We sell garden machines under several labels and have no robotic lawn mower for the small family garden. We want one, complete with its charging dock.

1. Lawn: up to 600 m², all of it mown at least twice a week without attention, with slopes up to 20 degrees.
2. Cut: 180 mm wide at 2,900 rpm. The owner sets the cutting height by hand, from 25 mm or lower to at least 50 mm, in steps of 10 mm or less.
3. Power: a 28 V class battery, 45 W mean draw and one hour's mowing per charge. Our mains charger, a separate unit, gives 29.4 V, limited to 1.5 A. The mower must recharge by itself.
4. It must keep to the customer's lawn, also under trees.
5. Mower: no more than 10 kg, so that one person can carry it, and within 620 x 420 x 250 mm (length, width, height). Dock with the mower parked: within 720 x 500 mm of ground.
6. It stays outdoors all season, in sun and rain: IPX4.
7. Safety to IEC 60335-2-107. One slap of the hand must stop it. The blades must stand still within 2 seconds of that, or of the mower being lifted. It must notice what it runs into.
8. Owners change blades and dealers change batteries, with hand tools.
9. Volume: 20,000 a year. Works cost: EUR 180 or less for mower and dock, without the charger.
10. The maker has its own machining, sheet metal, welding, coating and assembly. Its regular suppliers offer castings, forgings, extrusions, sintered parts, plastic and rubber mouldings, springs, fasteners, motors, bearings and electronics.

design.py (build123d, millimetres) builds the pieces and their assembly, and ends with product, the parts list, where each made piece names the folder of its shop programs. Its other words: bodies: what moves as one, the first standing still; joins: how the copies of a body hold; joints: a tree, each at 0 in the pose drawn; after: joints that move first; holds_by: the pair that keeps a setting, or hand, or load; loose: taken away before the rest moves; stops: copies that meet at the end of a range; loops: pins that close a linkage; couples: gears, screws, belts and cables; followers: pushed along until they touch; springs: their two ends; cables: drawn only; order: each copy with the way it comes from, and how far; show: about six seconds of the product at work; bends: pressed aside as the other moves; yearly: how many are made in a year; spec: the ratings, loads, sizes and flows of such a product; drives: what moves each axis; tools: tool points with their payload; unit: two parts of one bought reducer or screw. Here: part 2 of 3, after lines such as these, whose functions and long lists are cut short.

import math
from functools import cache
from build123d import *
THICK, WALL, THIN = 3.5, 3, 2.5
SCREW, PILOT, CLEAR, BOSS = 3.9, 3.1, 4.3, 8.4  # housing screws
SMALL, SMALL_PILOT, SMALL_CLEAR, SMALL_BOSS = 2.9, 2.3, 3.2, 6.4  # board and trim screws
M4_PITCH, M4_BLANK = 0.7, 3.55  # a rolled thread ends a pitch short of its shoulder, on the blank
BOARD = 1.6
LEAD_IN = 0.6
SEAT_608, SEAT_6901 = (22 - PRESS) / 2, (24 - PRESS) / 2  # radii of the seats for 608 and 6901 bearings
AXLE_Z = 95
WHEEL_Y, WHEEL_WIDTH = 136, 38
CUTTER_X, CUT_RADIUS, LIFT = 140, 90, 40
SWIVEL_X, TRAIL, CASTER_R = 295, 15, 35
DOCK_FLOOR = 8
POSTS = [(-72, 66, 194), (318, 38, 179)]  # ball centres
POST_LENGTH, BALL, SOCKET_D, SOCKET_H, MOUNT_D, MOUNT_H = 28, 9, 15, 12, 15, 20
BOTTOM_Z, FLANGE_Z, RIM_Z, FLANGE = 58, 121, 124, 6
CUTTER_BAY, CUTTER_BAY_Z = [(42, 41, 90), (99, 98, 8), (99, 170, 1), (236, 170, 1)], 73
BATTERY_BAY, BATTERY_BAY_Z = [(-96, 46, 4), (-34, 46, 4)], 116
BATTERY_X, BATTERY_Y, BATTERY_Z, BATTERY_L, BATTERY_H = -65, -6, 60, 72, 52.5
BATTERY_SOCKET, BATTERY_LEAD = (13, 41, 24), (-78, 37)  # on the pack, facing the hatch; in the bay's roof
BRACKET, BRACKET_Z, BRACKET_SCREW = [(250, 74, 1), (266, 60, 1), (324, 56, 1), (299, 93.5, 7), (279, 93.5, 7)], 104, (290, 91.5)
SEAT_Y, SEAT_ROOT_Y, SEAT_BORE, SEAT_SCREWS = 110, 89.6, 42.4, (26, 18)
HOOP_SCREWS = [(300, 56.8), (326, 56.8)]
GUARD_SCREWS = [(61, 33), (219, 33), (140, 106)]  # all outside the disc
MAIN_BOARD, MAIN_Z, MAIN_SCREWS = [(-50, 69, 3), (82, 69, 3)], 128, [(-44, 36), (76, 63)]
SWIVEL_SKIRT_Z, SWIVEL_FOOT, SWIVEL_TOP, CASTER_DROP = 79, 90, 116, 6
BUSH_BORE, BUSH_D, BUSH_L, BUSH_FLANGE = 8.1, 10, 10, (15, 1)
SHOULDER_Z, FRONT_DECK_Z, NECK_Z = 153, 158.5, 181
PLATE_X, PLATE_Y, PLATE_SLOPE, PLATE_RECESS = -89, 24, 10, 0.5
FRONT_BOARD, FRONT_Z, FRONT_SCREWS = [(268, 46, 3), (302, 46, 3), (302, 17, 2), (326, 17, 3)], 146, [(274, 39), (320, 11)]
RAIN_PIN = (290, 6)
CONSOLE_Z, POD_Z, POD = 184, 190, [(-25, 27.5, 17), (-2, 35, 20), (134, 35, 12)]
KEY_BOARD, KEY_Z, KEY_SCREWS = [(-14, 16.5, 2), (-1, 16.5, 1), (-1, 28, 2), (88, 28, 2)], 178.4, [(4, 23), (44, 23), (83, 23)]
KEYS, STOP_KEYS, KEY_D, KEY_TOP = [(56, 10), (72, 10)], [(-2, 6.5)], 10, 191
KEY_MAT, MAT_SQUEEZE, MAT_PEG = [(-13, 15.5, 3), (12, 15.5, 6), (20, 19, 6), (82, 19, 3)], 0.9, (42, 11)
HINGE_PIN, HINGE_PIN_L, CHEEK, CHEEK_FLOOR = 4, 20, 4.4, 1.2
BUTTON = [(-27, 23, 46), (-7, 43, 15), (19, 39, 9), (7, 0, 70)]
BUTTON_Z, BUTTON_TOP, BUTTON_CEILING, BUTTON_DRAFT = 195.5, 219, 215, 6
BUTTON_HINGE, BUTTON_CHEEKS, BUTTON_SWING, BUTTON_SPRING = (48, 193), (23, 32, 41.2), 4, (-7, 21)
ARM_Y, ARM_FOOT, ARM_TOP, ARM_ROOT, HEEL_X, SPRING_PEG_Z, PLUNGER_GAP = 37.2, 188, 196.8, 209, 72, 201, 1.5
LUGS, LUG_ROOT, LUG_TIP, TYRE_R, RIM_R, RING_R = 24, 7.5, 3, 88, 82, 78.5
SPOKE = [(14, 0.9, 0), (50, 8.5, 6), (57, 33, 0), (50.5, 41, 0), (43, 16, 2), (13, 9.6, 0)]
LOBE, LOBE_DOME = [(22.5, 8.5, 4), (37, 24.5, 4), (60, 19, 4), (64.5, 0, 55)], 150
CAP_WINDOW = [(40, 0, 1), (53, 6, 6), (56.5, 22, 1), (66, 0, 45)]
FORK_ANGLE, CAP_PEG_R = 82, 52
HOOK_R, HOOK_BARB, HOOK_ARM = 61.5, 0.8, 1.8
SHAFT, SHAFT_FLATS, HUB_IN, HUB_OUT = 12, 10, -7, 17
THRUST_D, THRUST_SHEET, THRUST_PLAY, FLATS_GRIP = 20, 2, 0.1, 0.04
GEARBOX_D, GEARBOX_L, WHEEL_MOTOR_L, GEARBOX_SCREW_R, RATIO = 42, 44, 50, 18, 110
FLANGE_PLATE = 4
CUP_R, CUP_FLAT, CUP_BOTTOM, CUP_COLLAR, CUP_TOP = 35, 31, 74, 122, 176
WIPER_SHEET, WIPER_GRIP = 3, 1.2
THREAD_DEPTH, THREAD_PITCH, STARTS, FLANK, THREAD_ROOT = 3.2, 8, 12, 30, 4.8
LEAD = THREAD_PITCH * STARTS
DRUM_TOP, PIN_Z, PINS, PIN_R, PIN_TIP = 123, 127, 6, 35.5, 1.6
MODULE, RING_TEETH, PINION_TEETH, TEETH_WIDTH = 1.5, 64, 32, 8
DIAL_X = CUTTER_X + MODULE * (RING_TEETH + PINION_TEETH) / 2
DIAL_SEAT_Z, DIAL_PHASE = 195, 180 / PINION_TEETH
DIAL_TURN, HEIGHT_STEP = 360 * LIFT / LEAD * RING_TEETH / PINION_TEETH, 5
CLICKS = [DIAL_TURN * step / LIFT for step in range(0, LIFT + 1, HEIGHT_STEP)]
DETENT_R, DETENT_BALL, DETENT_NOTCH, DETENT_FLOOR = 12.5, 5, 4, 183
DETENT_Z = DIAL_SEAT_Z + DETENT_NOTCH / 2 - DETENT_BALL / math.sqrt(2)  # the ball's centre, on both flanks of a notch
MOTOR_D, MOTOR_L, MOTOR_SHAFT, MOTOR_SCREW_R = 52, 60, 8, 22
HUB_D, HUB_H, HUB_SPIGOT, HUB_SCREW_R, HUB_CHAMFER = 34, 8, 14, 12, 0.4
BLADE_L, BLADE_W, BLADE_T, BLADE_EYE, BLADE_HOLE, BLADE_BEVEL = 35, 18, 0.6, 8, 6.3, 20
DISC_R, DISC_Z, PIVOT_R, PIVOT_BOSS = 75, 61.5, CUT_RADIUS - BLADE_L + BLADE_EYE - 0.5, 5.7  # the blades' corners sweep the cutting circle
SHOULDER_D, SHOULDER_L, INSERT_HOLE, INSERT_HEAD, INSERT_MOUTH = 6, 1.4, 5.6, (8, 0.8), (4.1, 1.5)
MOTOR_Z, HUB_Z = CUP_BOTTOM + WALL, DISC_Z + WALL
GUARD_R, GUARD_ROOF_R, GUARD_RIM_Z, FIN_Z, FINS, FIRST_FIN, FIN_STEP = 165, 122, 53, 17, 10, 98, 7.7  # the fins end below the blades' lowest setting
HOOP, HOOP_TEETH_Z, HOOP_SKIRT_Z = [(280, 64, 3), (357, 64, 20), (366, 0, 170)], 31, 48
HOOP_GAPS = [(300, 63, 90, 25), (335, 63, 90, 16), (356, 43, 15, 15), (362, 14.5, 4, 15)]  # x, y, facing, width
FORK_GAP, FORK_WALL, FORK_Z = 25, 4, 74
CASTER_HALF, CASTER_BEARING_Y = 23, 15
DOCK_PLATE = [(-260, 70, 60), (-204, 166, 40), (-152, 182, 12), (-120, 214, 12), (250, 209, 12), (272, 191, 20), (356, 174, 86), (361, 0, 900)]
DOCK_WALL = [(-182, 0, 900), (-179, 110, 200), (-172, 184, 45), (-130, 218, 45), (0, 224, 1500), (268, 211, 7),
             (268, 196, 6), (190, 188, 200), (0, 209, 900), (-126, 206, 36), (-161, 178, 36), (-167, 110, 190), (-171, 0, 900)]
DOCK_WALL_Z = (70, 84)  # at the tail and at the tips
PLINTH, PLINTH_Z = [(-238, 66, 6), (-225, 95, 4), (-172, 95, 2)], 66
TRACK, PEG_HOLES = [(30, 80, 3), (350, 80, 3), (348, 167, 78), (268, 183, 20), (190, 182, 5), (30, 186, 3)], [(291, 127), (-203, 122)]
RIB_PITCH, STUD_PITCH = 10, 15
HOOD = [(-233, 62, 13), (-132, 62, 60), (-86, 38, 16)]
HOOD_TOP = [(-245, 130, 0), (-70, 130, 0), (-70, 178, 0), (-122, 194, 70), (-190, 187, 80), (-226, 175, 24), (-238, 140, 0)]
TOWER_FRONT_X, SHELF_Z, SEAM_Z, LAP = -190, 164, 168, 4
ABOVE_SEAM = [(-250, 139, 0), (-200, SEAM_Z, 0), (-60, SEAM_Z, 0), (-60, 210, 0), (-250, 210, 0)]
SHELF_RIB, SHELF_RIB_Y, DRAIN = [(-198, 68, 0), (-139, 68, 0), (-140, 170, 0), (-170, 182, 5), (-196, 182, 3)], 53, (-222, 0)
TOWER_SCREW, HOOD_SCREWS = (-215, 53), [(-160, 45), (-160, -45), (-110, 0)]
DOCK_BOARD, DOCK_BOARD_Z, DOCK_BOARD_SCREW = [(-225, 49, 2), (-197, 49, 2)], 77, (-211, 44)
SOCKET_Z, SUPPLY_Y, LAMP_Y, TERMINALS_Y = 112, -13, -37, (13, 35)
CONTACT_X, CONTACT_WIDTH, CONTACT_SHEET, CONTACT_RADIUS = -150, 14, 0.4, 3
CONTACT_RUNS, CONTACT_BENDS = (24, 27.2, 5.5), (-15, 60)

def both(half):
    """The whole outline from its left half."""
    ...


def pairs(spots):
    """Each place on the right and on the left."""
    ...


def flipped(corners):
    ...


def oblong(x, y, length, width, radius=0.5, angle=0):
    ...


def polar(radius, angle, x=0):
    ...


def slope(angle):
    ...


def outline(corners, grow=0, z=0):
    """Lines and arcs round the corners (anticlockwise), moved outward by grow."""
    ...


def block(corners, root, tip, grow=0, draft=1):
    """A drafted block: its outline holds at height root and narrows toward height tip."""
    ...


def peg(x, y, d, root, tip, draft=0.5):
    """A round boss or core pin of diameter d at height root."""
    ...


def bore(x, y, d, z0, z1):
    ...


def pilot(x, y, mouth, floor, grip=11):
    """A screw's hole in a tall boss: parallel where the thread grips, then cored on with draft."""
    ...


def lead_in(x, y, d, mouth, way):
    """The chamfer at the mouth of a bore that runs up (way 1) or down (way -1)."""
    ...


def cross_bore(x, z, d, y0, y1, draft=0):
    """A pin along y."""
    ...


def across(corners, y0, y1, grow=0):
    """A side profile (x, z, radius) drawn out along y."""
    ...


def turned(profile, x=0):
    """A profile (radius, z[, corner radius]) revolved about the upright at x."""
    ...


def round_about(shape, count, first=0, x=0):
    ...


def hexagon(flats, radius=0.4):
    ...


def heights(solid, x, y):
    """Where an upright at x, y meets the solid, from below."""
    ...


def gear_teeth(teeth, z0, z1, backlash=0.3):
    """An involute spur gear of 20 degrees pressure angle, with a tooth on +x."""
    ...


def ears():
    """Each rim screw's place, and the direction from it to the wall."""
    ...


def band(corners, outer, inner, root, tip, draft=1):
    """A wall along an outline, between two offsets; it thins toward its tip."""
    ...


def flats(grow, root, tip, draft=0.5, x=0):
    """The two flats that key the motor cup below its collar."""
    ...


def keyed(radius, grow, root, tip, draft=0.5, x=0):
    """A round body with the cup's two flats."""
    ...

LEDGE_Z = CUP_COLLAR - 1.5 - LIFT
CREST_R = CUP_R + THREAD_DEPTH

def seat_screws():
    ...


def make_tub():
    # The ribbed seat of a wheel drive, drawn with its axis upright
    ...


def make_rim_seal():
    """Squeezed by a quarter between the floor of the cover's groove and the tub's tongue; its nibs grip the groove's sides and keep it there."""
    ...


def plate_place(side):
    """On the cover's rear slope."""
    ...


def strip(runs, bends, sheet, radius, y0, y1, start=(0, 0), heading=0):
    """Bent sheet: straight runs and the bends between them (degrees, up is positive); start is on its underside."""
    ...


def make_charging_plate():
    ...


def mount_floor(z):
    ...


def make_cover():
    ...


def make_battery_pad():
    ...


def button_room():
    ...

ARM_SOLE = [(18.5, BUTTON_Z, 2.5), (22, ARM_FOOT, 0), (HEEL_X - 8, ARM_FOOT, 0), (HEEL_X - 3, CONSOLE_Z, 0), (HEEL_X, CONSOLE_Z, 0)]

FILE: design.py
@cache
def button_blank():
    """It swings on two arms that reach in under the lid, so it can't cock wherever it is struck."""
    ceiling, pivot_x = BUTTON_CEILING, BUTTON_HINGE[0]
    arm = [(6, BUTTON_Z, 0), *ARM_SOLE, (HEEL_X - 0.2, ARM_FOOT + 3, 2), (pivot_x + 6, ARM_TOP, 10), (30, ARM_TOP, 4), (12, ARM_ROOT, 0), (6, ARM_ROOT, 0)]
    with BuildPart() as button:
        add(block(both(BUTTON), BUTTON_Z, BUTTON_TOP + 1, 1, BUTTON_DRAFT))
        add(Solid.make_cylinder(320, 100, Plane((-50, 0, BUTTON_TOP - 320), x_dir=(0, 1, 0), z_dir=(1, 0, 0))), mode=Mode.INTERSECT)
        fillet(button.faces().sort_by(Axis.Z)[-1].edges(), 2)
        add([across(arm, y - 3, y + 3) & block(oblong(pivot_x, y, 120, WALL + 0.1, 0), CONSOLE_Z, ceiling, draft=0.5) for y in (-ARM_Y, ARM_Y)])
        add(button_room(), mode=Mode.SUBTRACT)
        # A tube in each spring meets the console's peg at the end of the stroke; a plunger stands over each stop key
        stroke = (pivot_x - BUTTON_SPRING[0] + 5.3) * math.sin(math.radians(BUTTON_SWING))
        add([*(peg(x, y, 11.6, ceiling, SPRING_PEG_Z + stroke, 2) for x, y in pairs([BUTTON_SPRING])), *(peg(x, y, 4.4, ceiling, KEY_TOP + PLUNGER_GAP) for x, y in pairs(STOP_KEYS))])
        add([peg(x, y, 8, SPRING_PEG_Z + stroke, ceiling) for x, y in pairs([BUTTON_SPRING])], mode=Mode.SUBTRACT)
    return button.part


def button_eyes(reach):
    return [cross_bore(*BUTTON_HINGE, HINGE_PIN + 0.2, side * (ARM_Y - WALL), side * reach) for side in (-1, 1)]


@cache
def make_stop_button():
    with BuildPart() as button:
        add(button_blank())
        add(button_eyes(ARM_Y + WALL), mode=Mode.SUBTRACT)
    return button.part


@cache
def make_key_mat():
    """Six soft keys over the keypad's switches; the board presses its bead against the console, and the two stop keys take up the button's overtravel."""
    ceiling, foot = POD_Z - THIN, KEY_Z + BOARD
    with BuildPart() as mat:
        add([block(both(KEY_MAT), foot, ceiling), band(both(KEY_MAT), -0.3, -1.9, ceiling, ceiling + MAT_SQUEEZE, 15), *(peg(x, y, KEY_D, ceiling, KEY_TOP, 2) for x, y in pairs(KEYS + STOP_KEYS))])
        add(block(both(KEY_MAT), foot, ceiling - 1.2, -1.8), mode=Mode.SUBTRACT)
        # Two pegs locate it in the board
        add([peg(x, y, d, root, tip, 1) for x, y in pairs([MAT_PEG]) for d, root, tip in ((4.6, ceiling - 1.2, foot), (SMALL_CLEAR - 0.1, foot, KEY_Z))])
    return mat.part


def d_shaft(d, flat, z0, z1, draft=0):
    return (peg(0, 0, d, z0, z1, draft) & block(oblong(flat - d, 0, 2 * d, 2 * d, 0), z0, z1, draft=draft)).solid()


@cache
def make_dial():
    """Fluted knob for the cutting height: less than one turn for the whole range, and a notch under its crown for each step."""
    foot, top = CONSOLE_Z + 0.4, DIAL_SEAT_Z + THIN
    notch = block(oblong(-DETENT_R, 0, 7, DETENT_NOTCH, 0), DIAL_SEAT_Z, DIAL_SEAT_Z + 1.2, draft=45)
    pointer = block(oblong(13, 0, 10, 1.2, 0), top, top - 0.4, draft=10)
    with BuildPart() as dial:
        add(peg(0, 0, 44, foot, top, 3))
        add(round_about(peg(25, 0, 9, top, foot + 2, 3), 10), mode=Mode.SUBTRACT)
        add(peg(0, 0, 36.6, foot, DIAL_SEAT_Z, 3), mode=Mode.SUBTRACT)
        add(peg(0, 0, 13, DIAL_SEAT_Z, foot + 1.6))
        add([d_shaft(8.3, 3.15, foot, DIAL_SEAT_Z, 0.8), lead_in(0, 0, 8.3, foot + 1.6, 1), bore(0, 0, SMALL_CLEAR, DIAL_SEAT_Z, top),
             pointer.rotate(Axis.Z, DIAL_TURN / 2 - DIAL_PHASE), *(notch.rotate(Axis.Z, click - DIAL_PHASE) for click in CLICKS)], mode=Mode.SUBTRACT)
    return dial.part


# ---------------------------------------------------------------- height unit and cutter

def timing_mark(radius, angle):
    """The marks of ring and pinion face each other when the cup is right up."""
    return peg(*polar(radius, angle), 1.6, PIN_Z, PIN_Z - 0.4, 20)


@cache
def make_pinion():
    low, step, neck = PIN_Z - TEETH_WIDTH, NECK_Z - 6.8, CONSOLE_Z + 1.5
    with BuildPart() as pinion:
        add(gear_teeth(PINION_TEETH, low, PIN_Z))
        add([(peg(0, 0, 39, PIN_Z, low + WALL, 2) - peg(0, 0, 11, low + WALL, PIN_Z)).solid(), timing_mark(20.8, 180 - DIAL_PHASE)], mode=Mode.SUBTRACT)
        add([peg(0, 0, 11.1, low, low - 14), d_shaft(8.14, 3.06, neck, DIAL_SEAT_Z, 0.8),
             turned([(0, low + WALL), (6.9, low + WALL), (6.4, step), (5.08, step), (4.93, neck - LEAD_IN), (4.93 - LEAD_IN, neck), (0, neck)])])
        add([peg(0, 0, 6.6, low - 14, NECK_Z - 3, 0.6), bore(0, 0, SMALL_PILOT, DIAL_SEAT_Z, NECK_Z + 1)], mode=Mode.SUBTRACT)
    return pinion.part


@cache
def make_height_ring():
    """A gear ring on the drum; its six pins run in every second groove of the cup's thread."""
    low = PIN_Z - TEETH_WIDTH
    with BuildPart() as part:
        add([gear_teeth(RING_TEETH, low, PIN_Z), peg(0, 0, 83, PIN_Z, PIN_Z + 4, 2)])
        add([turned([(0, low), (44.1, low), (44, PIN_Z - THIN), (41.7, PIN_Z - THIN), (41.6, DRUM_TOP), (CREST_R + 0.5, DRUM_TOP), (CREST_R + 0.35, PIN_Z), (CREST_R + 0.5, PIN_Z + 4), (0, PIN_Z + 4)]),
             timing_mark(45, 0)], mode=Mode.SUBTRACT)
        pin = Solid.make_cone(PIN_TIP, PIN_TIP + 3.4 * slope(FLANK - 2), 3.4, Plane((PIN_R, 0, PIN_Z), x_dir=(0, 1, 0), z_dir=(1, 0, 0)))
        add(round_about(pin, PINS))
    return part.part


def cup_room(grow=0):
    """Round above the collar, and with the flats below it."""
    step = CUP_COLLAR + 1.5
    return (peg(0, 0, 2 * (CUP_R - THIN + grow), CUP_TOP, CUP_BOTTOM + WALL) & (flats(grow - THIN, step, CUP_BOTTOM) + bore(0, 0, 2 * CUP_R, step, CUP_TOP))).solid()


def cup_with(threads):
    under = CUP_COLLAR - 1.5
    with BuildPart() as cup:
        add(turned([(0, CUP_BOTTOM), (CUP_R - 1, CUP_BOTTOM), (CUP_R - 0.4, CUP_BOTTOM + 1), (CUP_R, under), (0, under)]))
        add(flats(0, under, CUP_BOTTOM), mode=Mode.INTERSECT)
        add([turned([(0, under), (CREST_R - 0.1, under), (CREST_R, CUP_COLLAR), (CREST_R - 0.1, CUP_COLLAR + 1.2), (CUP_R, CUP_COLLAR + 1.5), (CUP_R, CUP_TOP), (0, CUP_TOP)]), *threads])
        add([cup_room(), bore(0, 0, 22.3, CUP_BOTTOM, MOTOR_Z), turned([(12.8, MOTOR_Z - 1.15), (14.8, MOTOR_Z - 1.15), (14.8, MOTOR_Z), (12.8, MOTOR_Z)]),
             *round_about(bore(MOTOR_SCREW_R, 0, CLEAR, CUP_BOTTOM, CUP_BOTTOM + WALL), 4, 45)], mode=Mode.SUBTRACT)
    return cup.part


@cache
def make_motor_cup():
    """Carries the cutter motor. An unbroken right-hand twelve-start thread hangs it level on all of the height ring's pins; two flats below the collar key it in the tub."""
    half = lambda r: THREAD_ROOT / 2 - (r - CUP_R) * slope(FLANK)
    on_pin = PIN_Z + half(PIN_R) + PIN_TIP * math.hypot(1, LEAD / (2 * math.pi * PIN_R))
    root, crest = CUP_R - 0.5, CREST_R - 0.2
    section = lambda angle: Wire.make_polygon([(*polar(r, angle), on_pin + LEAD * angle / 360 + side * half(r)) for r, side in ((root, -1), (crest, -1), (crest, 1), (root, 1))])
    # Each flight grows out of the collar, and runs out on a cone that leads the ring on
    run = turned([(0, CUP_COLLAR + 0.6), (CREST_R + 1, CUP_COLLAR + 0.6), (CREST_R + 1, CUP_TOP - 5.5), (CUP_R - 1, CUP_TOP - 0.3), (0, CUP_TOP - 0.3)])
    flight = (Solid.make_loft([section(angle) for angle in range(-45, 196, 15)]) & run).solid()
    return cup_with(round_about(flight, STARTS))


@cache
def make_wiper():
    """Soft closed-cell EPDM foam with silicone grease: it follows the motor cup's draft and play with little drag, and keeps clippings and splashes out of the drum."""
    with BuildPart() as wiper:
        add(bore(0, 0, 2 * CREST_R + 1, 0, WIPER_SHEET))
        add(keyed(CUP_R - WIPER_GRIP, -WIPER_GRIP, 0, WIPER_SHEET, 0), mode=Mode.SUBTRACT)
    return wiper.part


HUB_HOLES = [polar(HUB_SCREW_R, 60 + 120 * k) for k in range(3)]


@cache
def make_hub():
    with BuildPart() as hub:
        add(turned([(MOTOR_SHAFT / 2, -WALL), (HUB_SPIGOT / 2 - 0.5, -WALL), (HUB_SPIGOT / 2, 0.5 - WALL), (HUB_SPIGOT / 2, 0), (HUB_D / 2 - 0.3, 0), (HUB_D / 2, 0.3), (HUB_D / 2, HUB_H),
                    (MOTOR_SHAFT / 2 + HUB_CHAMFER, HUB_H), (MOTOR_SHAFT / 2, HUB_H - HUB_CHAMFER)]))
        add([*(bore(x, y, 4, 0, HUB_H) for x, y in HUB_HOLES), Solid.make_cylinder(2, HUB_D, Plane((0, 0, HUB_H / 2), z_dir=(1, 0, 0)))], mode=Mode.SUBTRACT)
    return hub.part


@cache
def make_disc():
    with BuildPart() as disc:
        add(turned([(HUB_SPIGOT / 2 + 0.05, 0), (DISC_R, 0), (DISC_R - 0.2, 6), (DISC_R - 2.4, 6), (DISC_R - 2.6, WALL), (HUB_SPIGOT / 2 + 0.05, WALL)]))
        add([*round_about(peg(PIVOT_R, 0, 13, WALL, PIVOT_BOSS), 3), *round_about(block(oblong(51, 0, 45, 2, 0), WALL, WALL + 1.5), 3, 60), *round_about(block(oblong(43, 0, 30, 2, 0), WALL, WALL + 1.5), 3)])
        add([*round_about(bore(PIVOT_R, 0, INSERT_HOLE, 0, PIVOT_BOSS), 3), *(bore(x, y, CLEAR, 0, WALL) for x, y in HUB_HOLES)], mode=Mode.SUBTRACT)
    return disc.part


BLADE_LAND = 0.1


@cache
def make_blade():
    """Double-edged; the origin is its pivot."""
    bevel, half = (BLADE_T - BLADE_LAND) / slope(BLADE_BEVEL), BLADE_W / 2
    with BuildPart() as blade:
        with BuildSketch():
            with Locations((BLADE_L / 2 - BLADE_EYE, 0)):
                RectangleRounded(BLADE_L, BLADE_W, 0.5)
            Circle(BLADE_HOLE / 2, mode=Mode.SUBTRACT)
        extrude(amount=BLADE_T)
        with BuildSketch(Plane.YZ):
            Polygon((-half - 0.2, 0), (half + 0.2, 0), (half + 0.2, BLADE_LAND - 0.2 * slope(BLADE_BEVEL)), (half - bevel, BLADE_T), (bevel - half, BLADE_T), (-half - 0.2, BLADE_LAND - 0.2 * slope(BLADE_BEVEL)), align=None)
        extrude(amount=BLADE_L, both=True, mode=Mode.INTERSECT)
    return blade.part


BLADE_SCREW_HEAD, BLADE_SCREW_THREAD, BLADE_SCREW_KEY = (10, 2.8), 6.5, 2.5


@cache
def make_blade_screw():
    """M4 shoulder screw; the origin is its shoulder, which seats on the insert; the thread points to -z."""
    d, h = BLADE_SCREW_HEAD
    with BuildPart() as screw:
        add(turned([(0, -BLADE_SCREW_THREAD), (2, -BLADE_SCREW_THREAD), (2, -M4_PITCH), (M4_BLANK / 2, -M4_PITCH), (M4_BLANK / 2, 0), (SHOULDER_D / 2, 0), (SHOULDER_D / 2, SHOULDER_L),
                    (d / 2, SHOULDER_L), (d / 2, SHOULDER_L + h - 0.8), (d / 2 - 0.8, SHOULDER_L + h), (0, SHOULDER_L + h)]))
        add(block(hexagon(BLADE_SCREW_KEY, 0), SHOULDER_L + h, SHOULDER_L + h - 2, draft=0), mode=Mode.SUBTRACT)
    return screw.part


# ---------------------------------------------------------------- guards

GUARD_UNDERSIDE = [(GUARD_ROOF_R - 0.5, CUTTER_BAY_Z - WALL), (GUARD_R - WALL, GUARD_RIM_Z + 3), (GUARD_R - WALL + 0.2, GUARD_RIM_Z)]
FIN_SWEEP = [(100.2, GUARD_RIM_Z, 0), (72, FIN_Z + 1, 0), (72.1, FIN_Z, 0)]  # the first fin reaches back toward the wheel


@cache
def make_blade_guard():
    """A roof over the disc with a finned wing on each side."""
    top, under = CUTTER_BAY_Z, CUTTER_BAY_Z - WALL
    plan = both([(44, 40, 88), (100.5, 96.5, 8), (100.5, 175, 1), (296, 175, 1), (296, 69, 2), (258, 76, 60), (234.5, 91, 2)])
    with BuildPart() as guard:
        add(turned([(30, under), *GUARD_UNDERSIDE, (GUARD_R, GUARD_RIM_Z), (GUARD_R - 0.06, GUARD_RIM_Z + 5.4, 1.5), (GUARD_ROOF_R, top), (30, top)], CUTTER_X))
        add(block(plan, GUARD_RIM_Z, top + 1, 0.3), mode=Mode.INTERSECT)
        for k in range(FINS):
            x, y = polar(GUARD_R - (3.4 if k else 5), FIRST_FIN - k * FIN_STEP, CUTTER_X)
            roof = lambda at: (at, GUARD_RIM_Z + 4.4 + (GUARD_R - WALL - math.hypot(at - CUTTER_X, y)) * 0.345, 0)
            heel = [roof(x - 15.5), (x - 11.5, FIN_Z, 0)] if k else [roof(x - 15.5), (x - 15.5, GUARD_RIM_Z, 0), *FIN_SWEEP]
            side_view = [(x - 0.5, FIN_Z, 0), roof(x), *heel]
            add([across(side_view, side * (y - 2), side * (y + 2)) & block(oblong(x, side * y, 100, 3.4, 0), top, FIN_Z - 1, draft=0.7) for side in (-1, 1)])
        add(peg(CUTTER_X, 0, 2 * CREST_R + 0.8, top, LEDGE_Z - WALL - 1.8))
        add([keyed(CUP_R + 0.9, 1, LEDGE_Z, under, x=CUTTER_X), *(bore(x, y, CLEAR, under, top) for x, y in pairs(GUARD_SCREWS))], mode=Mode.SUBTRACT)
    return guard.part


@cache
def make_caster_guard():
    """A toothed hoop round the caster."""
    hoop, under = both(HOOP), BOTTOM_Z - WALL
    with BuildPart() as guard:
        add(block(hoop, under, BOTTOM_Z))
        fillet(guard.edges().group_by(Axis.Z)[-1], 2.4)
        add(band(hoop, 0, -3.2, under, HOOP_TEETH_Z))
        add([block(both([(260, 48, 1), (351, 48, 30)]), BOTTOM_Z, under - 1), across([(270, 20, 0), (296, 20, 0), (293, under, 0), (293.3, BOTTOM_Z + 1, 0), (270, BOTTOM_Z + 1, 0)], -70, 70)], mode=Mode.SUBTRACT)
        for x, y, facing, width in HOOP_GAPS:
            gap = across([(-width / 2 - 4, HOOP_TEETH_Z - 1, 0), (width / 2 + 4, HOOP_TEETH_Z - 1, 0), (width / 2, HOOP_SKIRT_Z, 2.5), (-width / 2, HOOP_SKIRT_Z, 2.5)], -7, 7)
            add([Pos(x, side * y) * Rot(0, 0, side * facing - 90) * gap for side in (-1, 1)], mode=Mode.SUBTRACT)
        add([bore(x, y, CLEAR, under, BOTTOM_Z) for x, y in pairs(HOOP_SCREWS)], mode=Mode.SUBTRACT)
    return guard.part


# ---------------------------------------------------------------- drive wheels, axis z, outside up

@cache
def make_wheel():
    """Its rim shows as a ring between tyre and cap, and three ribs show through the cap's windows."""
    web, shelf = HUB_OUT - 3.5, WHEEL_WIDTH - 4
    with BuildPart() as wheel:
        add(turned([(0, HUB_IN), (9.3, HUB_IN), (9.6, web), (70.5, web), (RIM_R - 4.2, shelf - WALL), (RIM_R - 3.4, shelf - WALL), (RIM_R - 3.1, 0), (RIM_R + 0.2, 0), (RIM_R - 0.2, shelf),
                    (RING_R + 0.1, shelf), (RING_R, WHEEL_WIDTH), (RING_R - 3, WHEEL_WIDTH), (RING_R - 3.1, shelf), (68, HUB_OUT), (0, HUB_OUT)]))
        rib = across([(8.5, 2, 0), (80.5, 2, 0), (80.5, shelf - 1.5, 0), (77, shelf - 1.5, 0), (69.5, web + 1, 0), (8.5, web + 1, 0)], -2, 2) & block(oblong(44.5, 0, 80, 2.6, 0), shelf, 1, draft=0.5)
        add(round_about(rib.solid(), 12, 15))
        add(round_about(block(oblong(RIM_R, 0, 2.6, 5, 0), 0, shelf - 4, draft=0.5), 12))  # keys for the tyre
        add(round_about(band([(42, 0, 2.5), (64, -15, 2.5), (64, 15, 2.5)], 0, -1.8, HUB_OUT, 22.3), 3))
        add(round_about(peg(CAP_PEG_R, 0, 11, HUB_OUT, 21), 3, 60))
        add([wheel_shaft_end(0.1, -FLATS_GRIP, HUB_IN, HUB_OUT), peg(0, 0, SHAFT + 2 * LEAD_IN, HUB_IN, HUB_IN + 2, 45), *round_about(bore(CAP_PEG_R, 0, 6, 21, web), 3, 60),
             *round_about(block(oblong(HOOK_R + 1.5, 0, 3.2, 10, 0), web, 23, draft=-0.5), 3)], mode=Mode.SUBTRACT)
    return wheel.part


def wheel_shaft_end(play, flats_play, z0, z1):
    return (bore(0, 0, SHAFT + play, z0, z1) & block(oblong(0, 0, SHAFT_FLATS + flats_play, 20, 0), z0, z1, draft=0)).solid()


@cache
def make_thrust_washer():
    """Lies on the shoulders of the shaft's flats, and gives the wheel's hub a seat over its whole face."""
    with BuildPart() as washer:
        add(bore(0, 0, THRUST_D, 0, THRUST_SHEET))
        add(wheel_shaft_end(THRUST_PLAY, THRUST_PLAY, 0, THRUST_SHEET), mode=Mode.SUBTRACT)
    return washer.part


@cache
def tread():
    """The tyre's outside, with two staggered rows of lugs."""
    middle, tip = WHEEL_WIDTH / 2, math.sqrt(AXLE_Z ** 2 - (LUG_TIP / 2) ** 2)
    lug = [(TYRE_R - 2, -LUG_ROOT / 2 - 0.5, 0), (tip, -LUG_TIP / 2, 0.6), (tip, LUG_TIP / 2, 0.6), (TYRE_R - 2, LUG_ROOT / 2 + 0.5, 0)]
    with BuildPart() as tyre:
        add(turned([(0, 0), (TYRE_R - 1, 0), (TYRE_R - 0.4, 0.6), (TYRE_R, middle), (TYRE_R - 0.4, WHEEL_WIDTH - 0.6), (TYRE_R - 1, WHEEL_WIDTH), (0, WHEEL_WIDTH)]))
        add([*round_about(block(lug, middle, WHEEL_WIDTH - 1.2), LUGS, -FORK_ANGLE), *round_about(block(lug, middle, 1.2), LUGS, 180 / LUGS - FORK_ANGLE)])
        taper = [(TYRE_R + 0.5, 1), (AXLE_Z + 1, 1), (AXLE_Z + 1, 4.5)]
        add([turned(taper), turned([(r, WHEEL_WIDTH - z) for r, z in taper[::-1]])], mode=Mode.SUBTRACT)
    return tyre.part


@cache
def make_tyre():
    with BuildPart() as tyre:
        add(tread())
        add([bore(0, 0, 2 * RING_R - 1, 0, WHEEL_WIDTH), bore(0, 0, 2 * RIM_R - 2, 0, WHEEL_WIDTH - 5)], mode=Mode.SUBTRACT)
        add(make_wheel(), mode=Mode.SUBTRACT)
    return tyre.part


def cap_face(wall):
    """All that lies behind the wheel cap's face, or with wall behind its back."""
    floor, rim = 25 - wall, RING_R - 3.3

    def rounded(shape):
        return shape if wall else shape.fillet(1.8, shape.faces().sort_by(Axis.Z)[-1].edges())

    dome = Solid.make_sphere(LOBE_DOME, Plane((43, 0, floor + 4.5 - LOBE_DOME), z_dir=(1, 0, 0), x_dir=(0, 1, 0)))
    lobe = (block(both(LOBE), floor - 0.5, floor + 5, -wall * 0.6, 25) & dome).solid()
    with BuildPart() as face:
        add(turned([(0, 10), (rim + wall, 10), (rim + wall, WHEEL_WIDTH - wall), (rim - 3 + wall * 0.8, WHEEL_WIDTH - wall), (65 + wall * 0.6, floor), (0, floor)]))
        add([s for corners in (SPOKE, flipped(SPOKE)) for s in round_about(rounded(block(corners, floor - 0.5, floor + 6, 0.3 - wall * 0.9, 12)), 3)])
        add([rounded(block(hexagon(37, 11), floor - 0.5, floor + 8, -wall, 20)).rotate(Axis.Z, 30), *round_about(lobe, 3, 60)])
    return face.part

@cache
def make_wheel_cap():
    with BuildPart() as cap:
        add(cap_face(0))
        add(cap_face(THIN), mode=Mode.SUBTRACT)
        add(round_about(block(both(CAP_WINDOW), 25, 22, draft=3), 3), mode=Mode.SUBTRACT)
        add(round_about(turned([(1.4, 14), (2.5, 14), (2.82, 14.8), (2.88, 21), (4, 21), (4.1, 27.8), (1.2, 27.8)], CAP_PEG_R), 3, 60))
        # Under each window a hook snaps behind the wheel's web; its back is ramped, so that the cap can be prised off
        web, tip = HUB_OUT - 3.5, HOOK_R - HOOK_BARB
        hook = across([(HOOK_R + 0.6, web - 4, 0), (HOOK_R + HOOK_ARM - 0.1, web - 4, 0), (HOOK_R + HOOK_ARM + 0.2, 25, 0), (HOOK_R + 0.2, 25, 0), (HOOK_R, web, 0), (tip, web - HOOK_BARB * slope(15), 0)], -5, 5)
        add(round_about((hook & block(oblong(HOOK_R, 0, 12, 8, 0), 25, web - 5, draft=4)).solid(), 3))
    return cap.part


@cache
def make_motor_flange():
    """Carries a gearmotor, its outboard bearing and the shaft seal."""
    with BuildPart() as flange:
        add([block(oblong(0, 0, 2 * SEAT_SCREWS[0] + 12, 50.6, 7), 0, FLANGE_PLATE), peg(0, 0, 29.8, FLANGE_PLATE, 15, 1.5)])
        add([turned([(0, 0), (12.5, 0), (12.12, 0.6), (12.1, 2), (SEAT_6901, 2.4), (SEAT_6901, 8), (10.3, 8), (10.1, 10), (11, 10), (11, 14.5), (11.3, 15), (0, 15)]), turned([(21.9, 0), (23.9, 0), (23.9, 1.15), (21.9, 1.15)]),
             *(bore(x, z - AXLE_Z, CLEAR, 0, FLANGE_PLATE) for x, z in seat_screws()), *round_about(bore(GEARBOX_SCREW_R, 0, SMALL_CLEAR, 0, FLANGE_PLATE), 4)], mode=Mode.SUBTRACT)
    return flange.part


# ---------------------------------------------------------------- caster

STEM_HEAD, STEM_D, STEM_GROOVE, STEM_TOP = (12, 3), 7.9, (7, 0.95), 136
THRUST_Z, GROOVE_Z = SWIVEL_FOOT - BUSH_FLANGE[1], SWIVEL_TOP + BUSH_FLANGE[1] + CASTER_DROP


@cache
def fork_blank():
    """The origin lies on the swivel axis; the wheel stands toward +x."""
    top, outer = FORK_Z + FORK_WALL, FORK_GAP + FORK_WALL
    lean = (top - CASTER_R) * slope(0.5)
    front = lambda half, z, r: across([(-half - 0.2, 12, 0), (half + 0.2, 12, 0), (half - lean, z, r), (lean - half, z, r)], -50, 50).rotate(Axis.Z, 90)
    with BuildPart() as fork:
        add(front(outer, top, 16))
        add(front(FORK_GAP, FORK_Z, 12), mode=Mode.SUBTRACT)
        add(across([(TRAIL - 9, CASTER_R - 12, 11.5), (TRAIL + 11.8, CASTER_R - 12, 11.5), (TRAIL + 13, FORK_Z, 0), (TRAIL + 12.94, top + 1, 0), (-13, top + 1, 0), (-12, FORK_Z - 8, 10)], -40, 40), mode=Mode.INTERSECT)
        add([turned([(0, top), (7.6, top), (7.4, THRUST_Z), (0, THRUST_Z)]), peg(0, 0, 19, FORK_Z, FORK_Z - STEM_HEAD[1])])
    return fork.part


FORK_SEAT_Y = FORK_GAP + FORK_WALL - 0.4


def fork_pins(reach):
    return [(cross_bore(TRAIL, CASTER_R, CLEAR, side * (FORK_GAP - 1), side * FORK_SEAT_Y) + cross_bore(TRAIL, CASTER_R, 10, side * FORK_SEAT_Y, side * reach)).solid() for side in (-1, 1)]


@cache
def make_caster_fork():
    with BuildPart() as fork:
        add(fork_blank())
        add([*fork_pins(35), make_caster_stem()], mode=Mode.SUBTRACT)
    return fork.part


@cache
def make_caster_stem():
    """The fork is moulded round its hexagon head. It turns in two greased bushes, and drops in them with its magnet when the nose is lifted."""
    with BuildPart() as stem:
        add(block(hexagon(STEM_HEAD[0], 0), FORK_Z, FORK_Z - STEM_HEAD[1], draft=0))
        add(turned([(0, FORK_Z), (STEM_D / 2, FORK_Z), (STEM_D / 2, GROOVE_Z), (STEM_GROOVE[0] / 2, GROOVE_Z), (STEM_GROOVE[0] / 2, GROOVE_Z + STEM_GROOVE[1]), (STEM_D / 2, GROOVE_Z + STEM_GROOVE[1]),
                    (STEM_D / 2, STEM_TOP - 0.5), (STEM_D / 2 - 0.5, STEM_TOP), (0, STEM_TOP)]))
    return stem.part


@cache
def make_caster_half():
    """Two of these, welded rim to rim, make the hollow wheel; the ribs' ends centre one in the other."""
    seat = CASTER_BEARING_Y
    with BuildPart() as half:
        with BuildSketch(Plane.XZ):
            with BuildLine():
                ThreePointArc((CASTER_R, 0), (33.3, 12), (29, 19.5))
                ThreePointArc((29, 19.5), (25.5, 22.2), (21, CASTER_HALF))
                Polyline((21, CASTER_HALF), (11.4, CASTER_HALF), (SEAT_608 + 0.05, CASTER_HALF - 0.6), (SEAT_608, seat + 3), (SEAT_608, seat), (9.8, seat), (9.6, 0), (12.6, 0), (13.9, seat), (14, CASTER_HALF - WALL), (21, CASTER_HALF - WALL))
                ThreePointArc((21, CASTER_HALF - WALL), (24.3, 19.4), (26.8, 17.4))
                ThreePointArc((26.8, 17.4), (30.4, 11), (CASTER_R - WALL, 0))
                Line((CASTER_R - WALL, 0), (CASTER_R, 0))
            make_face()
        revolve(axis=Axis.Z)
        rib = across([(12, 1, 0), (27, 1, 0), (27.5, -2.5, 0), (31, -2.5, 0), (31.8, 0, 0), (33.2, 0.5, 0), (31.7, 11.5, 0), (27.8, 18.6, 0), (22, 21.4, 0), (12.5, 21.4, 0)], -2, 2) & block(oblong(22, 0, 40, 2, 0), CASTER_HALF, -3, draft=0.6)
        add(round_about(rib.solid(), 6, 15))
    return half.part


AXLE_D, AXLE_COLLAR, AXLE_TAP, AXLE_DRILL, AXLE_END = 7.98, 10, 8, 11, FORK_GAP - 0.03


@cache
def make_caster_axle():
    """Tapped M4 at both ends; its collar holds the two bearings apart."""
    end, hole = AXLE_END, AXLE_DRILL
    half = [(0, end - hole - 1), (1.65, end - hole), (1.65, end - AXLE_TAP), (2, end - AXLE_TAP), (2, end), (AXLE_D / 2 - 0.4, end), (AXLE_D / 2, end - 0.4), (AXLE_D / 2, CASTER_BEARING_Y), (AXLE_COLLAR / 2, CASTER_BEARING_Y)]
    with BuildPart() as axle:
        add(turned([(r, -z) for r, z in half] + half[::-1]))
    return axle.part


# ---------------------------------------------------------------- dock

def dock_body(wall):
    """The base's outside, or with wall the hollow under it."""
    foot, (low, high) = -DOCK_FLOOR - bool(wall), DOCK_WALL_Z
    with BuildPart() as body:
        add(block(both(DOCK_WALL), high, foot, -wall, -1.5))
        add(across([(-200, -20, 0), (280, -20, 0), (280, high - 0.2, 0), (-100, low, 900), (-200, low, 0)], -230, 230, -wall), mode=Mode.INTERSECT)
        if not wall:
            fillet(body.edges().filter_by(lambda e: min(v.Z for v in e.vertices()) > low - 1 and abs(e.tangent_at(0.5).Z) < 0.5 and e.length > 0.01
                                          and not (abs(e.tangent_at(0.5).X) < 1e-6 and abs(e.center().X + 100) < 20)), 2)
        add(block(both(PLINTH), PLINTH_Z - wall, foot, -wall, -1.5))
        add(block(both(DOCK_PLATE), foot, -4 if wall else 0, -wall * 1.4, 38))
    return body.part


@cache
def make_dock_base():
    hole_x, hole_y = PEG_HOLES[0]
    track = Face(outline(TRACK, -3.5))
    ribs = [30 + RIB_PITCH * k for k in range(1, 31)]
    studs = [(x + RIB_PITCH / 2, 86 + STUD_PITCH * (j + k % 2 / 2)) for k, x in enumerate(ribs + [340]) if x > 235 for j in range(7)]
    studs = [(x, y) for x, y in studs if track.is_inside((x, y, 0)) and math.hypot(x - hole_x, y - hole_y) > 18]
    corner = outline(TRACK, 3.5).edges().filter_by(GeomType.CIRCLE).sort_by(SortBy.LENGTH)[-1]
    pins = [tuple(corner @ (k / 10))[:2] for k in range(11)]
    with BuildPart() as pan:  # a wheel track, sunk round its ribs and studs
        add(block(TRACK, 0, -1, draft=30))
        add([*(block(oblong(x, 130, 2.4, 130, 0), -1, 0, draft=25) for x in ribs)], mode=Mode.SUBTRACT)
    with BuildPart() as room:
        add(dock_body(THICK))
        add([*(block(oblong(x, 0, 2.4, 370, 0), -4, -DOCK_FLOOR) for x in range(-120, 241, 40)), *(block(oblong(90, y, 500, 2.4, 0), -4, -DOCK_FLOOR) for y in (-155, -100, -50, 0, 50, 100, 155)),
             *(peg(x, y, 35, -3, -DOCK_FLOOR - 1, 10) for x, y in pairs(PEG_HOLES)), *(peg(x, y, BOSS, PLINTH_Z, PLINTH_Z - 14) for x, y in pairs([TOWER_SCREW]))], mode=Mode.SUBTRACT)
    with BuildPart() as base:
        add(dock_body(0))
        add([room.part, pan.part, pan.part.mirror(Plane.XZ)], mode=Mode.SUBTRACT)
        add([*(peg(x, y, 3.2, -1, 2, 10) for x, y in pairs(studs)), *(peg(x, y, 3.4, -5, 1, 6) for x, y in pairs(pins))])
        add([*(peg(x, y, 29, 0.5, -4.5, 10) for x, y in pairs(PEG_HOLES)), *(peg(x, y, 14, -4.5, -DOCK_FLOOR, 2) for x, y in pairs(PEG_HOLES)),
             *(bore(x, y, PILOT, PLINTH_Z, PLINTH_Z - 11.5) for x, y in pairs([TOWER_SCREW])), bore(*DRAIN, 5, PLINTH_Z, PLINTH_Z - THICK),
             block(oblong(DOCK_PLATE[-1][0], 0, 8, 3, 0), -DOCK_FLOOR, 0, draft=-3)], mode=Mode.SUBTRACT)
    return base.part


def throat(wall):
    """The room under the tower's shelf."""
    return across([(TOWER_FRONT_X - 2, 40, 0), (-60, 40, 0), (-60, SHELF_Z, 0), (TOWER_FRONT_X, SHELF_Z, 14)], -80, 80, wall)


def tower_body(wall):
    return (block(both(HOOD), SEAM_Z + LAP, PLINTH_Z + wall, -wall, 0.7) - throat(wall)).solid()


def above_seam(rise=0):
    return across(ABOVE_SEAM, -80, 80).translate((0, 0, rise))


def lap(inset):
    """The hood's skirt laps over a tongue on the tower all round, and sheds the rain outside it."""
    return block(both(HOOD), 140, 200, -inset, 0.5)


CONTACT_SCREW, CONTACT_PEG = 16, 6  # from the strip's root


@cache
def tower_blank():
    floor, shelf = PLINTH_Z + WALL, SHELF_Z + WALL
    with BuildPart() as tower:
        add(tower_body(0))
        add([tower_body(WALL), above_seam(LAP), above_seam() - lap(1.45), bore(*DRAIN, 5, PLINTH_Z, floor)], mode=Mode.SUBTRACT)
        add([(across(SHELF_RIB, y - 2, y + 2) & block(oblong(-170, y, 70, 3.8, 0), PLINTH_Z, 183, draft=0.5)) - throat(WALL / 2) for y in (-SHELF_RIB_Y, SHELF_RIB_Y)])
        add([*(peg(x, y, SMALL_BOSS, floor, DOCK_BOARD_Z) for x, y in pairs([DOCK_BOARD_SCREW])), *(peg(x, y, 3.9, SHELF_Z, SHELF_Z - 1.5) for x, y in pairs([(CONTACT_X + CONTACT_PEG, PLATE_Y)]))])
        add([*(bore(x, y, SMALL_PILOT, DOCK_BOARD_Z, DOCK_BOARD_Z - 9) for x, y in pairs([DOCK_BOARD_SCREW])), *(bore(x, y, CLEAR, PLINTH_Z, floor) for x, y in pairs([TOWER_SCREW])),
             *(bore(x, y, CLEAR, SHELF_Z, shelf) for x, y in HOOD_SCREWS + pairs([(CONTACT_X + CONTACT_SCREW, PLATE_Y)]))], mode=Mode.SUBTRACT)
    return tower.part


SOCKET_X = HOOD[0][0] + 1.2


def socket_pins(reach):
    """Spot faces and holes in the tower's back, for the supply socket, the lamp and the two terminals of the boundary wire."""
    pin = lambda y, d, x0, x1: Solid.make_cylinder(d / 2, x1 - x0, Plane((x0, y, SOCKET_Z), z_dir=(1, 0, 0)))
    return [(pin(y, d + 7, SOCKET_X - reach, SOCKET_X) + pin(y, d + 0.1, SOCKET_X, SOCKET_X + 5)).solid() for y, d in ((SUPPLY_Y, 12), (LAMP_Y, 8), *((y, 8) for y in TERMINALS_Y))]


@cache
def make_dock_tower():
    with BuildPart() as tower:
        add(tower_blank())
        add(socket_pins(5), mode=Mode.SUBTRACT)
    return tower.part


@cache
def make_dock_hood():
    rows = ((140, 0.3), (SEAM_Z + LAP + 2, -0.03), (200, -9))
    body = lambda wall: (Solid.make_loft([outline(both(HOOD), grow - wall, z) for z, grow in rows], ruled=True) & across(HOOD_TOP, -80, 80, -wall)).solid()
    with BuildPart() as hood:
        add(body(0))
        add([body(THIN), lap(1.15) - above_seam(LAP + 0.3)], mode=Mode.SUBTRACT)
        add(above_seam(), mode=Mode.INTERSECT)
        for x, y in HOOD_SCREWS:
            top = heights(body(0), x, y)[-1]
            add(peg(x, y, BOSS, top + 3, SHELF_Z + WALL) & body(THIN / 2))
            add(pilot(x, y, SHELF_Z + WALL, top - 3), mode=Mode.SUBTRACT)
    return hood.part


@cache
def make_dock_contact():
    """A leaf, drawn as it sits sprung on a charging plate."""
    with BuildPart() as contact:
        add(strip(CONTACT_RUNS, CONTACT_BENDS, CONTACT_SHEET, CONTACT_RADIUS, -CONTACT_WIDTH / 2, CONTACT_WIDTH / 2))
        add([bore(CONTACT_PEG, 0, 4, 0, 1), bore(CONTACT_SCREW, 0, CLEAR, 0, 1)], mode=Mode.SUBTRACT)
    return contact.part


# ---------------------------------------------------------------- circuit boards

def board(corners, holes):
    with BuildPart() as bare:
        with BuildSketch():
            add(Face(outline(both(corners))))
            with Locations(*pairs(holes)):
                Circle(SMALL_CLEAR / 2, mode=Mode.SUBTRACT)
        extrude(amount=BOARD)
    return bare.part


def make_main_board():
    return board(MAIN_BOARD, MAIN_SCREWS)


def make_front_board():
    return board(FRONT_BOARD, FRONT_SCREWS)


def make_keypad_board():
    return board(KEY_BOARD, [*KEY_SCREWS, MAT_PEG])


def make_dock_board():
    return board(DOCK_BOARD, [DOCK_BOARD_SCREW])


# ---------------------------------------------------------------- bought parts

def make_pan_screw(d, length, head, height, point=0):
    """Shank toward -z; point: the length over which a thread-forming tip tapers."""
    tip = [(d / 10, -length), (d / 2, point - length)] if point else [(d * 0.39, -length), (d / 2, d * 0.12 - length)]
    with BuildPart() as screw:
        add(turned([(0, -length), *tip, (d / 2, 0), (head / 2, 0), (head / 2, height / 2), (head * 0.32, height), (0, height)]))
        add(round_about(block(oblong(0, 0, head * 0.52, head * 0.12, 0), height, height * 0.45, draft=0), 4)[:2], mode=Mode.SUBTRACT)
    return screw.part


def make_ring(inner, outer, height):
    with BuildPart() as part:
        with BuildSketch():
            Circle(outer / 2)
            if inner:
                Circle(inner / 2, mode=Mode.SUBTRACT)
        extrude(amount=height)
    return part.part


def make_nut(d, flats_across, height, collar=0):
    with BuildPart() as nut:
        add(block(hexagon(flats_across), 0, height, draft=0))
        if collar:
            add(peg(0, 0, flats_across - 0.8, height, height + collar, 20))
        add(bore(0, 0, d, 0, height + collar), mode=Mode.SUBTRACT)
    return nut.part


def make_pin(d, length):
    """Chamfered at both ends."""
    r, c = d / 2, d / 10
    with BuildPart() as pin:
        add(turned([(0, 0), (r - c, 0), (r, 2 * c), (r, length - 2 * c), (r - c, length), (0, length)]))
    return pin.part


def make_insert():
    """Headed heat-set insert, drawn at its hole's size, without the 6.3 knurl that melts into the boss; the origin is its foot, whose plain mouth clears the screw's run-out."""
    (d, h), (mouth, deep) = INSERT_HEAD, INSERT_MOUTH
    with BuildPart() as insert:
        add(turned([(2, deep), (mouth / 2, deep), (mouth / 2, 0), (INSERT_HOLE / 2, 0), (INSERT_HOLE / 2, PIVOT_BOSS), (d / 2, PIVOT_BOSS), (d / 2, PIVOT_BOSS + h), (2, PIVOT_BOSS + h)]))
    return insert.part


def make_o_ring(inner, cord):
    with BuildPart() as part:
        Torus((inner + cord) / 2, cord / 2)
    return part.part


def make_e_clip():
    with BuildPart() as clip:
        add(make_ring(STEM_GROOVE[0], 14, 0.9))
        add(block(oblong(5, 0, 10, 5.9, 0), 0, 1, draft=0), mode=Mode.SUBTRACT)
    return clip.part


def make_bush():
    """The origin is under its flange; the sleeve points to -z."""
    with BuildPart() as bush:
        add([bore(0, 0, BUSH_D, 0, BUSH_FLANGE[1] - BUSH_L), bore(0, 0, BUSH_FLANGE[0], 0, BUSH_FLANGE[1])])
        add(bore(0, 0, BUSH_BORE, -BUSH_L, BUSH_L), mode=Mode.SUBTRACT)
    return bush.part


def make_mount():
    """Rubber bobbin, tapped M4 at its foot and recessed at its top for the steel plate."""
    with BuildPart() as mount:
        add(bore(0, 0, MOUNT_D, 0, MOUNT_H))
        add([bore(0, 0, 4, 0, 6), bore(0, 0, MOUNT_D, MOUNT_H - 1.5, MOUNT_H), bore(0, 0, 7, MOUNT_H - 7, MOUNT_H)], mode=Mode.SUBTRACT)
    return mount.part


def make_mount_plate():
    """The bobbin's upper steel plate with its tapped bush, vulcanised to the rubber."""
    with BuildPart() as plate:
        add([bore(0, 0, MOUNT_D, MOUNT_H - 1.5, MOUNT_H), bore(0, 0, 7, MOUNT_H - 7, MOUNT_H)])
        add(bore(0, 0, 4, MOUNT_H - 6, MOUNT_H), mode=Mode.SUBTRACT)
    return plate.part


def make_gearmotor_case():
    """Planetary gearbox and stator in one housing; the origin is its mounting face."""
    r, joint, end = GEARBOX_D / 2, -GEARBOX_L, -GEARBOX_L - WHEEL_MOTOR_L
    with BuildPart() as case:
        add(turned([(0, end), (r - 1, end), (r, end + 1), (r, joint - 1), (r - 1, joint), (r, joint + 1), (r, 0), (11.95, 0), (11.95, 2), (10, 2), (10, 1.5), (SHAFT / 2 + 0.03, 1.5), (SHAFT / 2 + 0.03, -8), (17, -8),
                    (17, joint + 2), (2.53, joint + 2), (2.53, joint - 5), (11.5, joint - 5), (11.5, end + 9), (2.53, end + 9), (2.53, end + 2), (0, end + 2)]))
        add(round_about(bore(GEARBOX_SCREW_R, 0, 3, 0, -7), 4), mode=Mode.SUBTRACT)
    return case.part


def make_gearmotor_rotor():
    joint, end = -GEARBOX_L, -GEARBOX_L - WHEEL_MOTOR_L
    with BuildPart() as rotor:
        add(turned([(0, end + 2.1), (2.5, end + 2.1), (2.5, end + 10), (11, end + 10), (11, joint - 6), (2.5, joint - 6), (2.5, joint + 3), (4, joint + 3), (4, joint + 11), (0, joint + 11)]))
    return rotor.part


WHEEL_SEAT = WHEEL_Y + HUB_IN - THRUST_SHEET - SEAT_Y
WHEEL_NUT = WHEEL_Y + HUB_OUT - SEAT_Y


def make_gearmotor_shaft():
    """The planet carriers with the output shaft: two flats, then M8. The nut's washer bottoms on the flats' end, so the nut is tightened on steel; the lip seal goes on over a sleeve."""
    r, nut, end = SHAFT / 2, WHEEL_NUT, WHEEL_NUT + 12
    with BuildPart() as shaft:
        add(turned([(0, -GEARBOX_L + 2.5), (16, -GEARBOX_L + 2.5), (16, -8.1), (r, -8.1), (r, nut - 2), (r - LEAD_IN, nut), (4, nut), (4, end - LEAD_IN), (4 - LEAD_IN, end), (0, end)]))
        add([block(oblong(side * SHAFT_FLATS, 0, SHAFT_FLATS, 20, 0), WHEEL_SEAT, nut, draft=0) for side in (-1, 1)], mode=Mode.SUBTRACT)
        add(bore(0, 0, 9, -GEARBOX_L, -GEARBOX_L + 11.5), mode=Mode.SUBTRACT)
    return shaft.part


def make_cutter_motor():
    """The origin is its mounting face; the shaft points down."""
    with BuildPart() as motor:
        add(turned([(5.03, -2.5), (11, -2.5), (11, 0), (MOTOR_D / 2, 0), (MOTOR_D / 2, MOTOR_L - 2), (MOTOR_D / 2 - 2, MOTOR_L), (0, MOTOR_L), (0, MOTOR_L - 2), (5.03, MOTOR_L - 2),
                    (5.03, MOTOR_L - 10), (14.5, MOTOR_L - 10), (14.5, 8), (5.03, 8)]))
        add(round_about(bore(MOTOR_SCREW_R, 0, 4, 0, 7), 4, 45), mode=Mode.SUBTRACT)
    return motor.part


SHAFT_FLAT = 3.5


def make_cutter_rotor():
    """The flat stops short of the shaft's end, so that the set screw keeps the hub on even when it is slack."""
    d, tip, shoulder, step = MOTOR_SHAFT - 0.02, DISC_Z - MOTOR_Z, HUB_Z + HUB_H - MOTOR_Z, HUB_Z + HUB_H / 2 - 2.3 - MOTOR_Z
    with BuildPart() as rotor:
        add([peg(0, 0, d, tip + LEAD_IN, tip, 45), bore(0, 0, d, tip + LEAD_IN, step), d_shaft(d, SHAFT_FLAT, step, shoulder), bore(0, 0, 10, shoulder, MOTOR_L - 2.1), bore(0, 0, 28, 8.5, MOTOR_L - 10.5)])
    return rotor.part


def make_battery():
    """Seven 18650 cells in a 2-3-2 cluster, with their protection board, in a sleeve; the lead plugs into a keyed socket on its end."""
    with BuildPart() as pack:
        add(across([(-19, 0, 4), (19, 0, 4), (29.5, 14, 9), (29.5, BATTERY_H - 14, 9), (19, BATTERY_H, 4), (-19, BATTERY_H, 4), (-29.5, BATTERY_H - 14, 9), (-29.5, 14, 9)], -BATTERY_L / 2, BATTERY_L / 2))
        x, y, z = BATTERY_SOCKET
        add(block(oblong(x, y, 12, 10, 0), z, z + 12, draft=0))
    return pack.part


def make_panel_part(d, head, body, mouth):
    """A socket, lamp or terminal with a threaded barrel toward -z; the sealing ring under its head isn't drawn."""
    with BuildPart() as part:
        add([bore(0, 0, head[0], 0, head[1]), bore(0, 0, d, 0, -10), bore(0, 0, body, -10, -13)])
        if mouth:
            add(bore(0, 0, mouth, head[1], head[1] - 8), mode=Mode.SUBTRACT)
    return part.part


def make_set_screw():
    with BuildPart() as screw:
        add(bore(0, 0, 4, 0, -12))
        add(block(hexagon(2, 0), 0, -2.3, draft=0), mode=Mode.SUBTRACT)
    return screw.part


SPRING_D, SPRING_WIRE, SPRING_FITTED, SPRING_FREE = 14, 0.9, BUTTON_CEILING - POD_Z, 36


def make_button_spring():
    return make_ring(SPRING_D - 2 * SPRING_WIRE, SPRING_D, SPRING_FITTED)


DETENT_D, DETENT_WIRE, DETENT_FREE = 4.8, 0.7, 11.5
DETENT_FITTED = DETENT_Z - math.sqrt(DETENT_BALL ** 2 - (DETENT_D - 2 * DETENT_WIRE) ** 2) / 2 - DETENT_FLOOR


def make_detent_spring():
    return make_ring(DETENT_D - 2 * DETENT_WIRE, DETENT_D, DETENT_FITTED)


def make_ball(d):
    with BuildPart() as ball:
        Sphere(d / 2)
    return ball.part


# ---------------------------------------------------------------- places

HOME = Pos(0, 0, DOCK_FLOOR)
FLIP = Rot(180, 0, 0)
SIDES = (-1, 1)  # right, left
CASTER_X = SWIVEL_X + TRAIL


def down(spots, z=None):
    """Places of screws whose heads bear at that height and that point down."""
    return [HOME * Pos(x, y, rest[0] if z is None else z) for x, y, *rest in spots]


def up(spots, z=None):
    return [place * FLIP for place in down(spots, z)]


def outward(x, y, z, side):
    """With z pointing out of that side."""
    return HOME * Pos(x, side * y, z) * Rot(-90 * side, 0, 0)


def at(x, y, z):
    return [x, y, z + DOCK_FLOOR]


# Plugs on the boards (x, y), which the cables end on
MAIN_PLUGS = {"battery": (-43, 14), "charge": (-43, -14), "right motor": (-6, -62), "left motor": (-6, 62), "cutter": (76, 0), "front": (40, -62), "keypad": (40, 62)}
FRONT_PLUG, RAIN_PLUG, KEY_PLUG, DOCK_PLUGS = (274, -14), (274, 14), (24, 0), {"supply": (-208, 0), "loop": (-208, 20), "contacts": (-208, -20), "lamp": (-205, -35)}

if __name__ == "__main__":
    drives = [outward(0, SEAT_Y, AXLE_Z, side) for side in SIDES]
    turn = Rot(0, 0, FORK_ANGLE)
    wheels = [outward(0, WHEEL_Y, AXLE_Z, side) * turn for side in SIDES]
    cutter = HOME * Pos(CUTTER_X, 0, 0)
    pivots = [cutter * Rot(0, 0, 120 * k) * Pos(PIVOT_R, 0, DISC_Z) for k in range(3)]
    dial = HOME * Pos(DIAL_X, 0, 0) * Rot(0, 0, DIAL_PHASE)
    swivel = HOME * Pos(SWIVEL_X, 0, 0)
    halves = [outward(CASTER_X, 0, CASTER_R, side) for side in SIDES]
    races_608 = [half * Pos(0, 0, CASTER_BEARING_Y) for half in halves]
    mounts = [(x, y, mount_floor(z)) for x, y, z in pairs(POSTS)]
    contact_screws = pairs([(CONTACT_X + CONTACT_SCREW, PLATE_Y)])
    panel = [HOME * Pos(SOCKET_X, y, SOCKET_Z) * Rot(0, -90, 0) for y in (SUPPLY_Y, LAMP_Y, *TERMINALS_Y)]

    housing_screw, long_screw, small_screw = make_pan_screw(SCREW, 13, 7.4, 3.2, 3.1), make_pan_screw(SCREW, 32, 7.4, 3.2, 3.1), make_pan_screw(SMALL, 9.5, 5.5, 2.4, 2.3)
    m4x8, m4x10, m3x10 = make_pan_screw(4, 8, 8, 3.1), make_pan_screw(4, 10, 8, 3.1), make_pan_screw(3, 10, 5.6, 2.4)
    case, rotor, shaft, mount, spring = make_gearmotor_case(), make_gearmotor_rotor(), make_gearmotor_shaft(), make_mount(), make_button_spring()
    outer_608, inner_608, outer_6901, inner_6901 = make_ring(12.6, 22, 7), make_ring(8, 12.5, 7), make_ring(15.9, 24, 6), make_ring(12, 15.8, 6)
    lip_seal, flange_ring, washer_m8, insert, pin = make_ring(SHAFT, 22.3, 5), make_o_ring(44, 1.5), make_ring(8.4, 16, 1.6), make_insert(), make_ring(0, 3, 10)
    magnet, hinge_pin = make_ring(0, 6, 3), make_pin(HINGE_PIN, HINGE_PIN_L)
    nut_m8, nut_m4, panel_nut, terminal = make_nut(8, 13, 6.8, 2.4), make_nut(4, 7, 3.2), make_nut(8, 13, 4), make_panel_part(8, (12, 12), 4, 3)

    assembly = Compound(children=[
        HOME * make_dock_base(),  # Dock base-1
        HOME * make_dock_tower(),  # Dock tower-1
        HOME * make_dock_hood(),  # Dock hood-1
        *[place * make_dock_contact() for place in down(pairs([(CONTACT_X, PLATE_Y)]), SHELF_Z - CONTACT_SHEET)],  # Dock contact
        *[place * m4x10 for place in up(contact_screws, SHELF_Z - CONTACT_SHEET)],  # Contact screw
        *[place * make_ring(4.3, 9, 0.5) for place in down(contact_screws, SHELF_Z + WALL)],  # Contact washer
        *[place * nut_m4 for place in down(contact_screws, SHELF_Z + WALL + 0.5)],  # Contact nut
        HOME * Pos(0, 0, DOCK_BOARD_Z) * make_dock_board(),  # Dock board-1
        panel[0] * make_panel_part(12, (17, 13), 8, 10),  # Supply jack-1
        panel[0] * Pos(0, 0, -7.65) * make_nut(12, 17, 5),  # Jack nut-1
        panel[1] * make_panel_part(8, (10, 3), 6, 0),  # Dock lamp-1
        *[place * terminal for place in panel[2:]],  # Wire terminal
        *[place * Pos(0, 0, -6.6) * panel_nut for place in panel[1:]],  # Panel nut
        *[place * housing_screw for place in down(pairs([TOWER_SCREW]), PLINTH_Z + WALL) + up(HOOD_SCREWS, SHELF_Z)],  # Dock screw
        *[place * small_screw for place in down(pairs([DOCK_BOARD_SCREW]), DOCK_BOARD_Z + BOARD)],  # Dock board screw
        HOME * make_tub(),  # Tub-1
        HOME * make_rim_seal(),  # Rim seal-1
        HOME * make_cover(),  # Cover-1
        *[place * housing_screw for place in down(ears(), RIM_Z + WALL)],  # Cover screw
        *[place * long_screw for place in up(pairs([BRACKET_SCREW]), BRACKET_Z)],  # Bracket screw
        *[HOME * plate_place(side) * make_charging_plate() for side in SIDES],  # Charging plate
        *[place * pin for place in down(pairs([RAIN_PIN]), FRONT_DECK_Z - 8)],  # Rain pin
        HOME * Pos(0, 0, MAIN_Z) * make_main_board(),  # Main board-1
        HOME * Pos(0, 0, FRONT_Z + BOARD) * FLIP * make_front_board(),  # Front board-1
        HOME * Pos(0, 0, KEY_Z) * make_keypad_board(),  # Keypad board-1
        *[place * small_screw for place in down(pairs(MAIN_SCREWS), MAIN_Z + BOARD) + up(pairs(FRONT_SCREWS), FRONT_Z) + up(pairs(KEY_SCREWS), KEY_Z)],  # Board screw
        HOME * Pos(BATTERY_X, BATTERY_Y, BATTERY_Z) * make_battery(),  # Battery-1
        HOME * Pos(BATTERY_X, BATTERY_Y, BATTERY_BAY_Z - 5) * make_battery_pad(),  # Battery pad-1
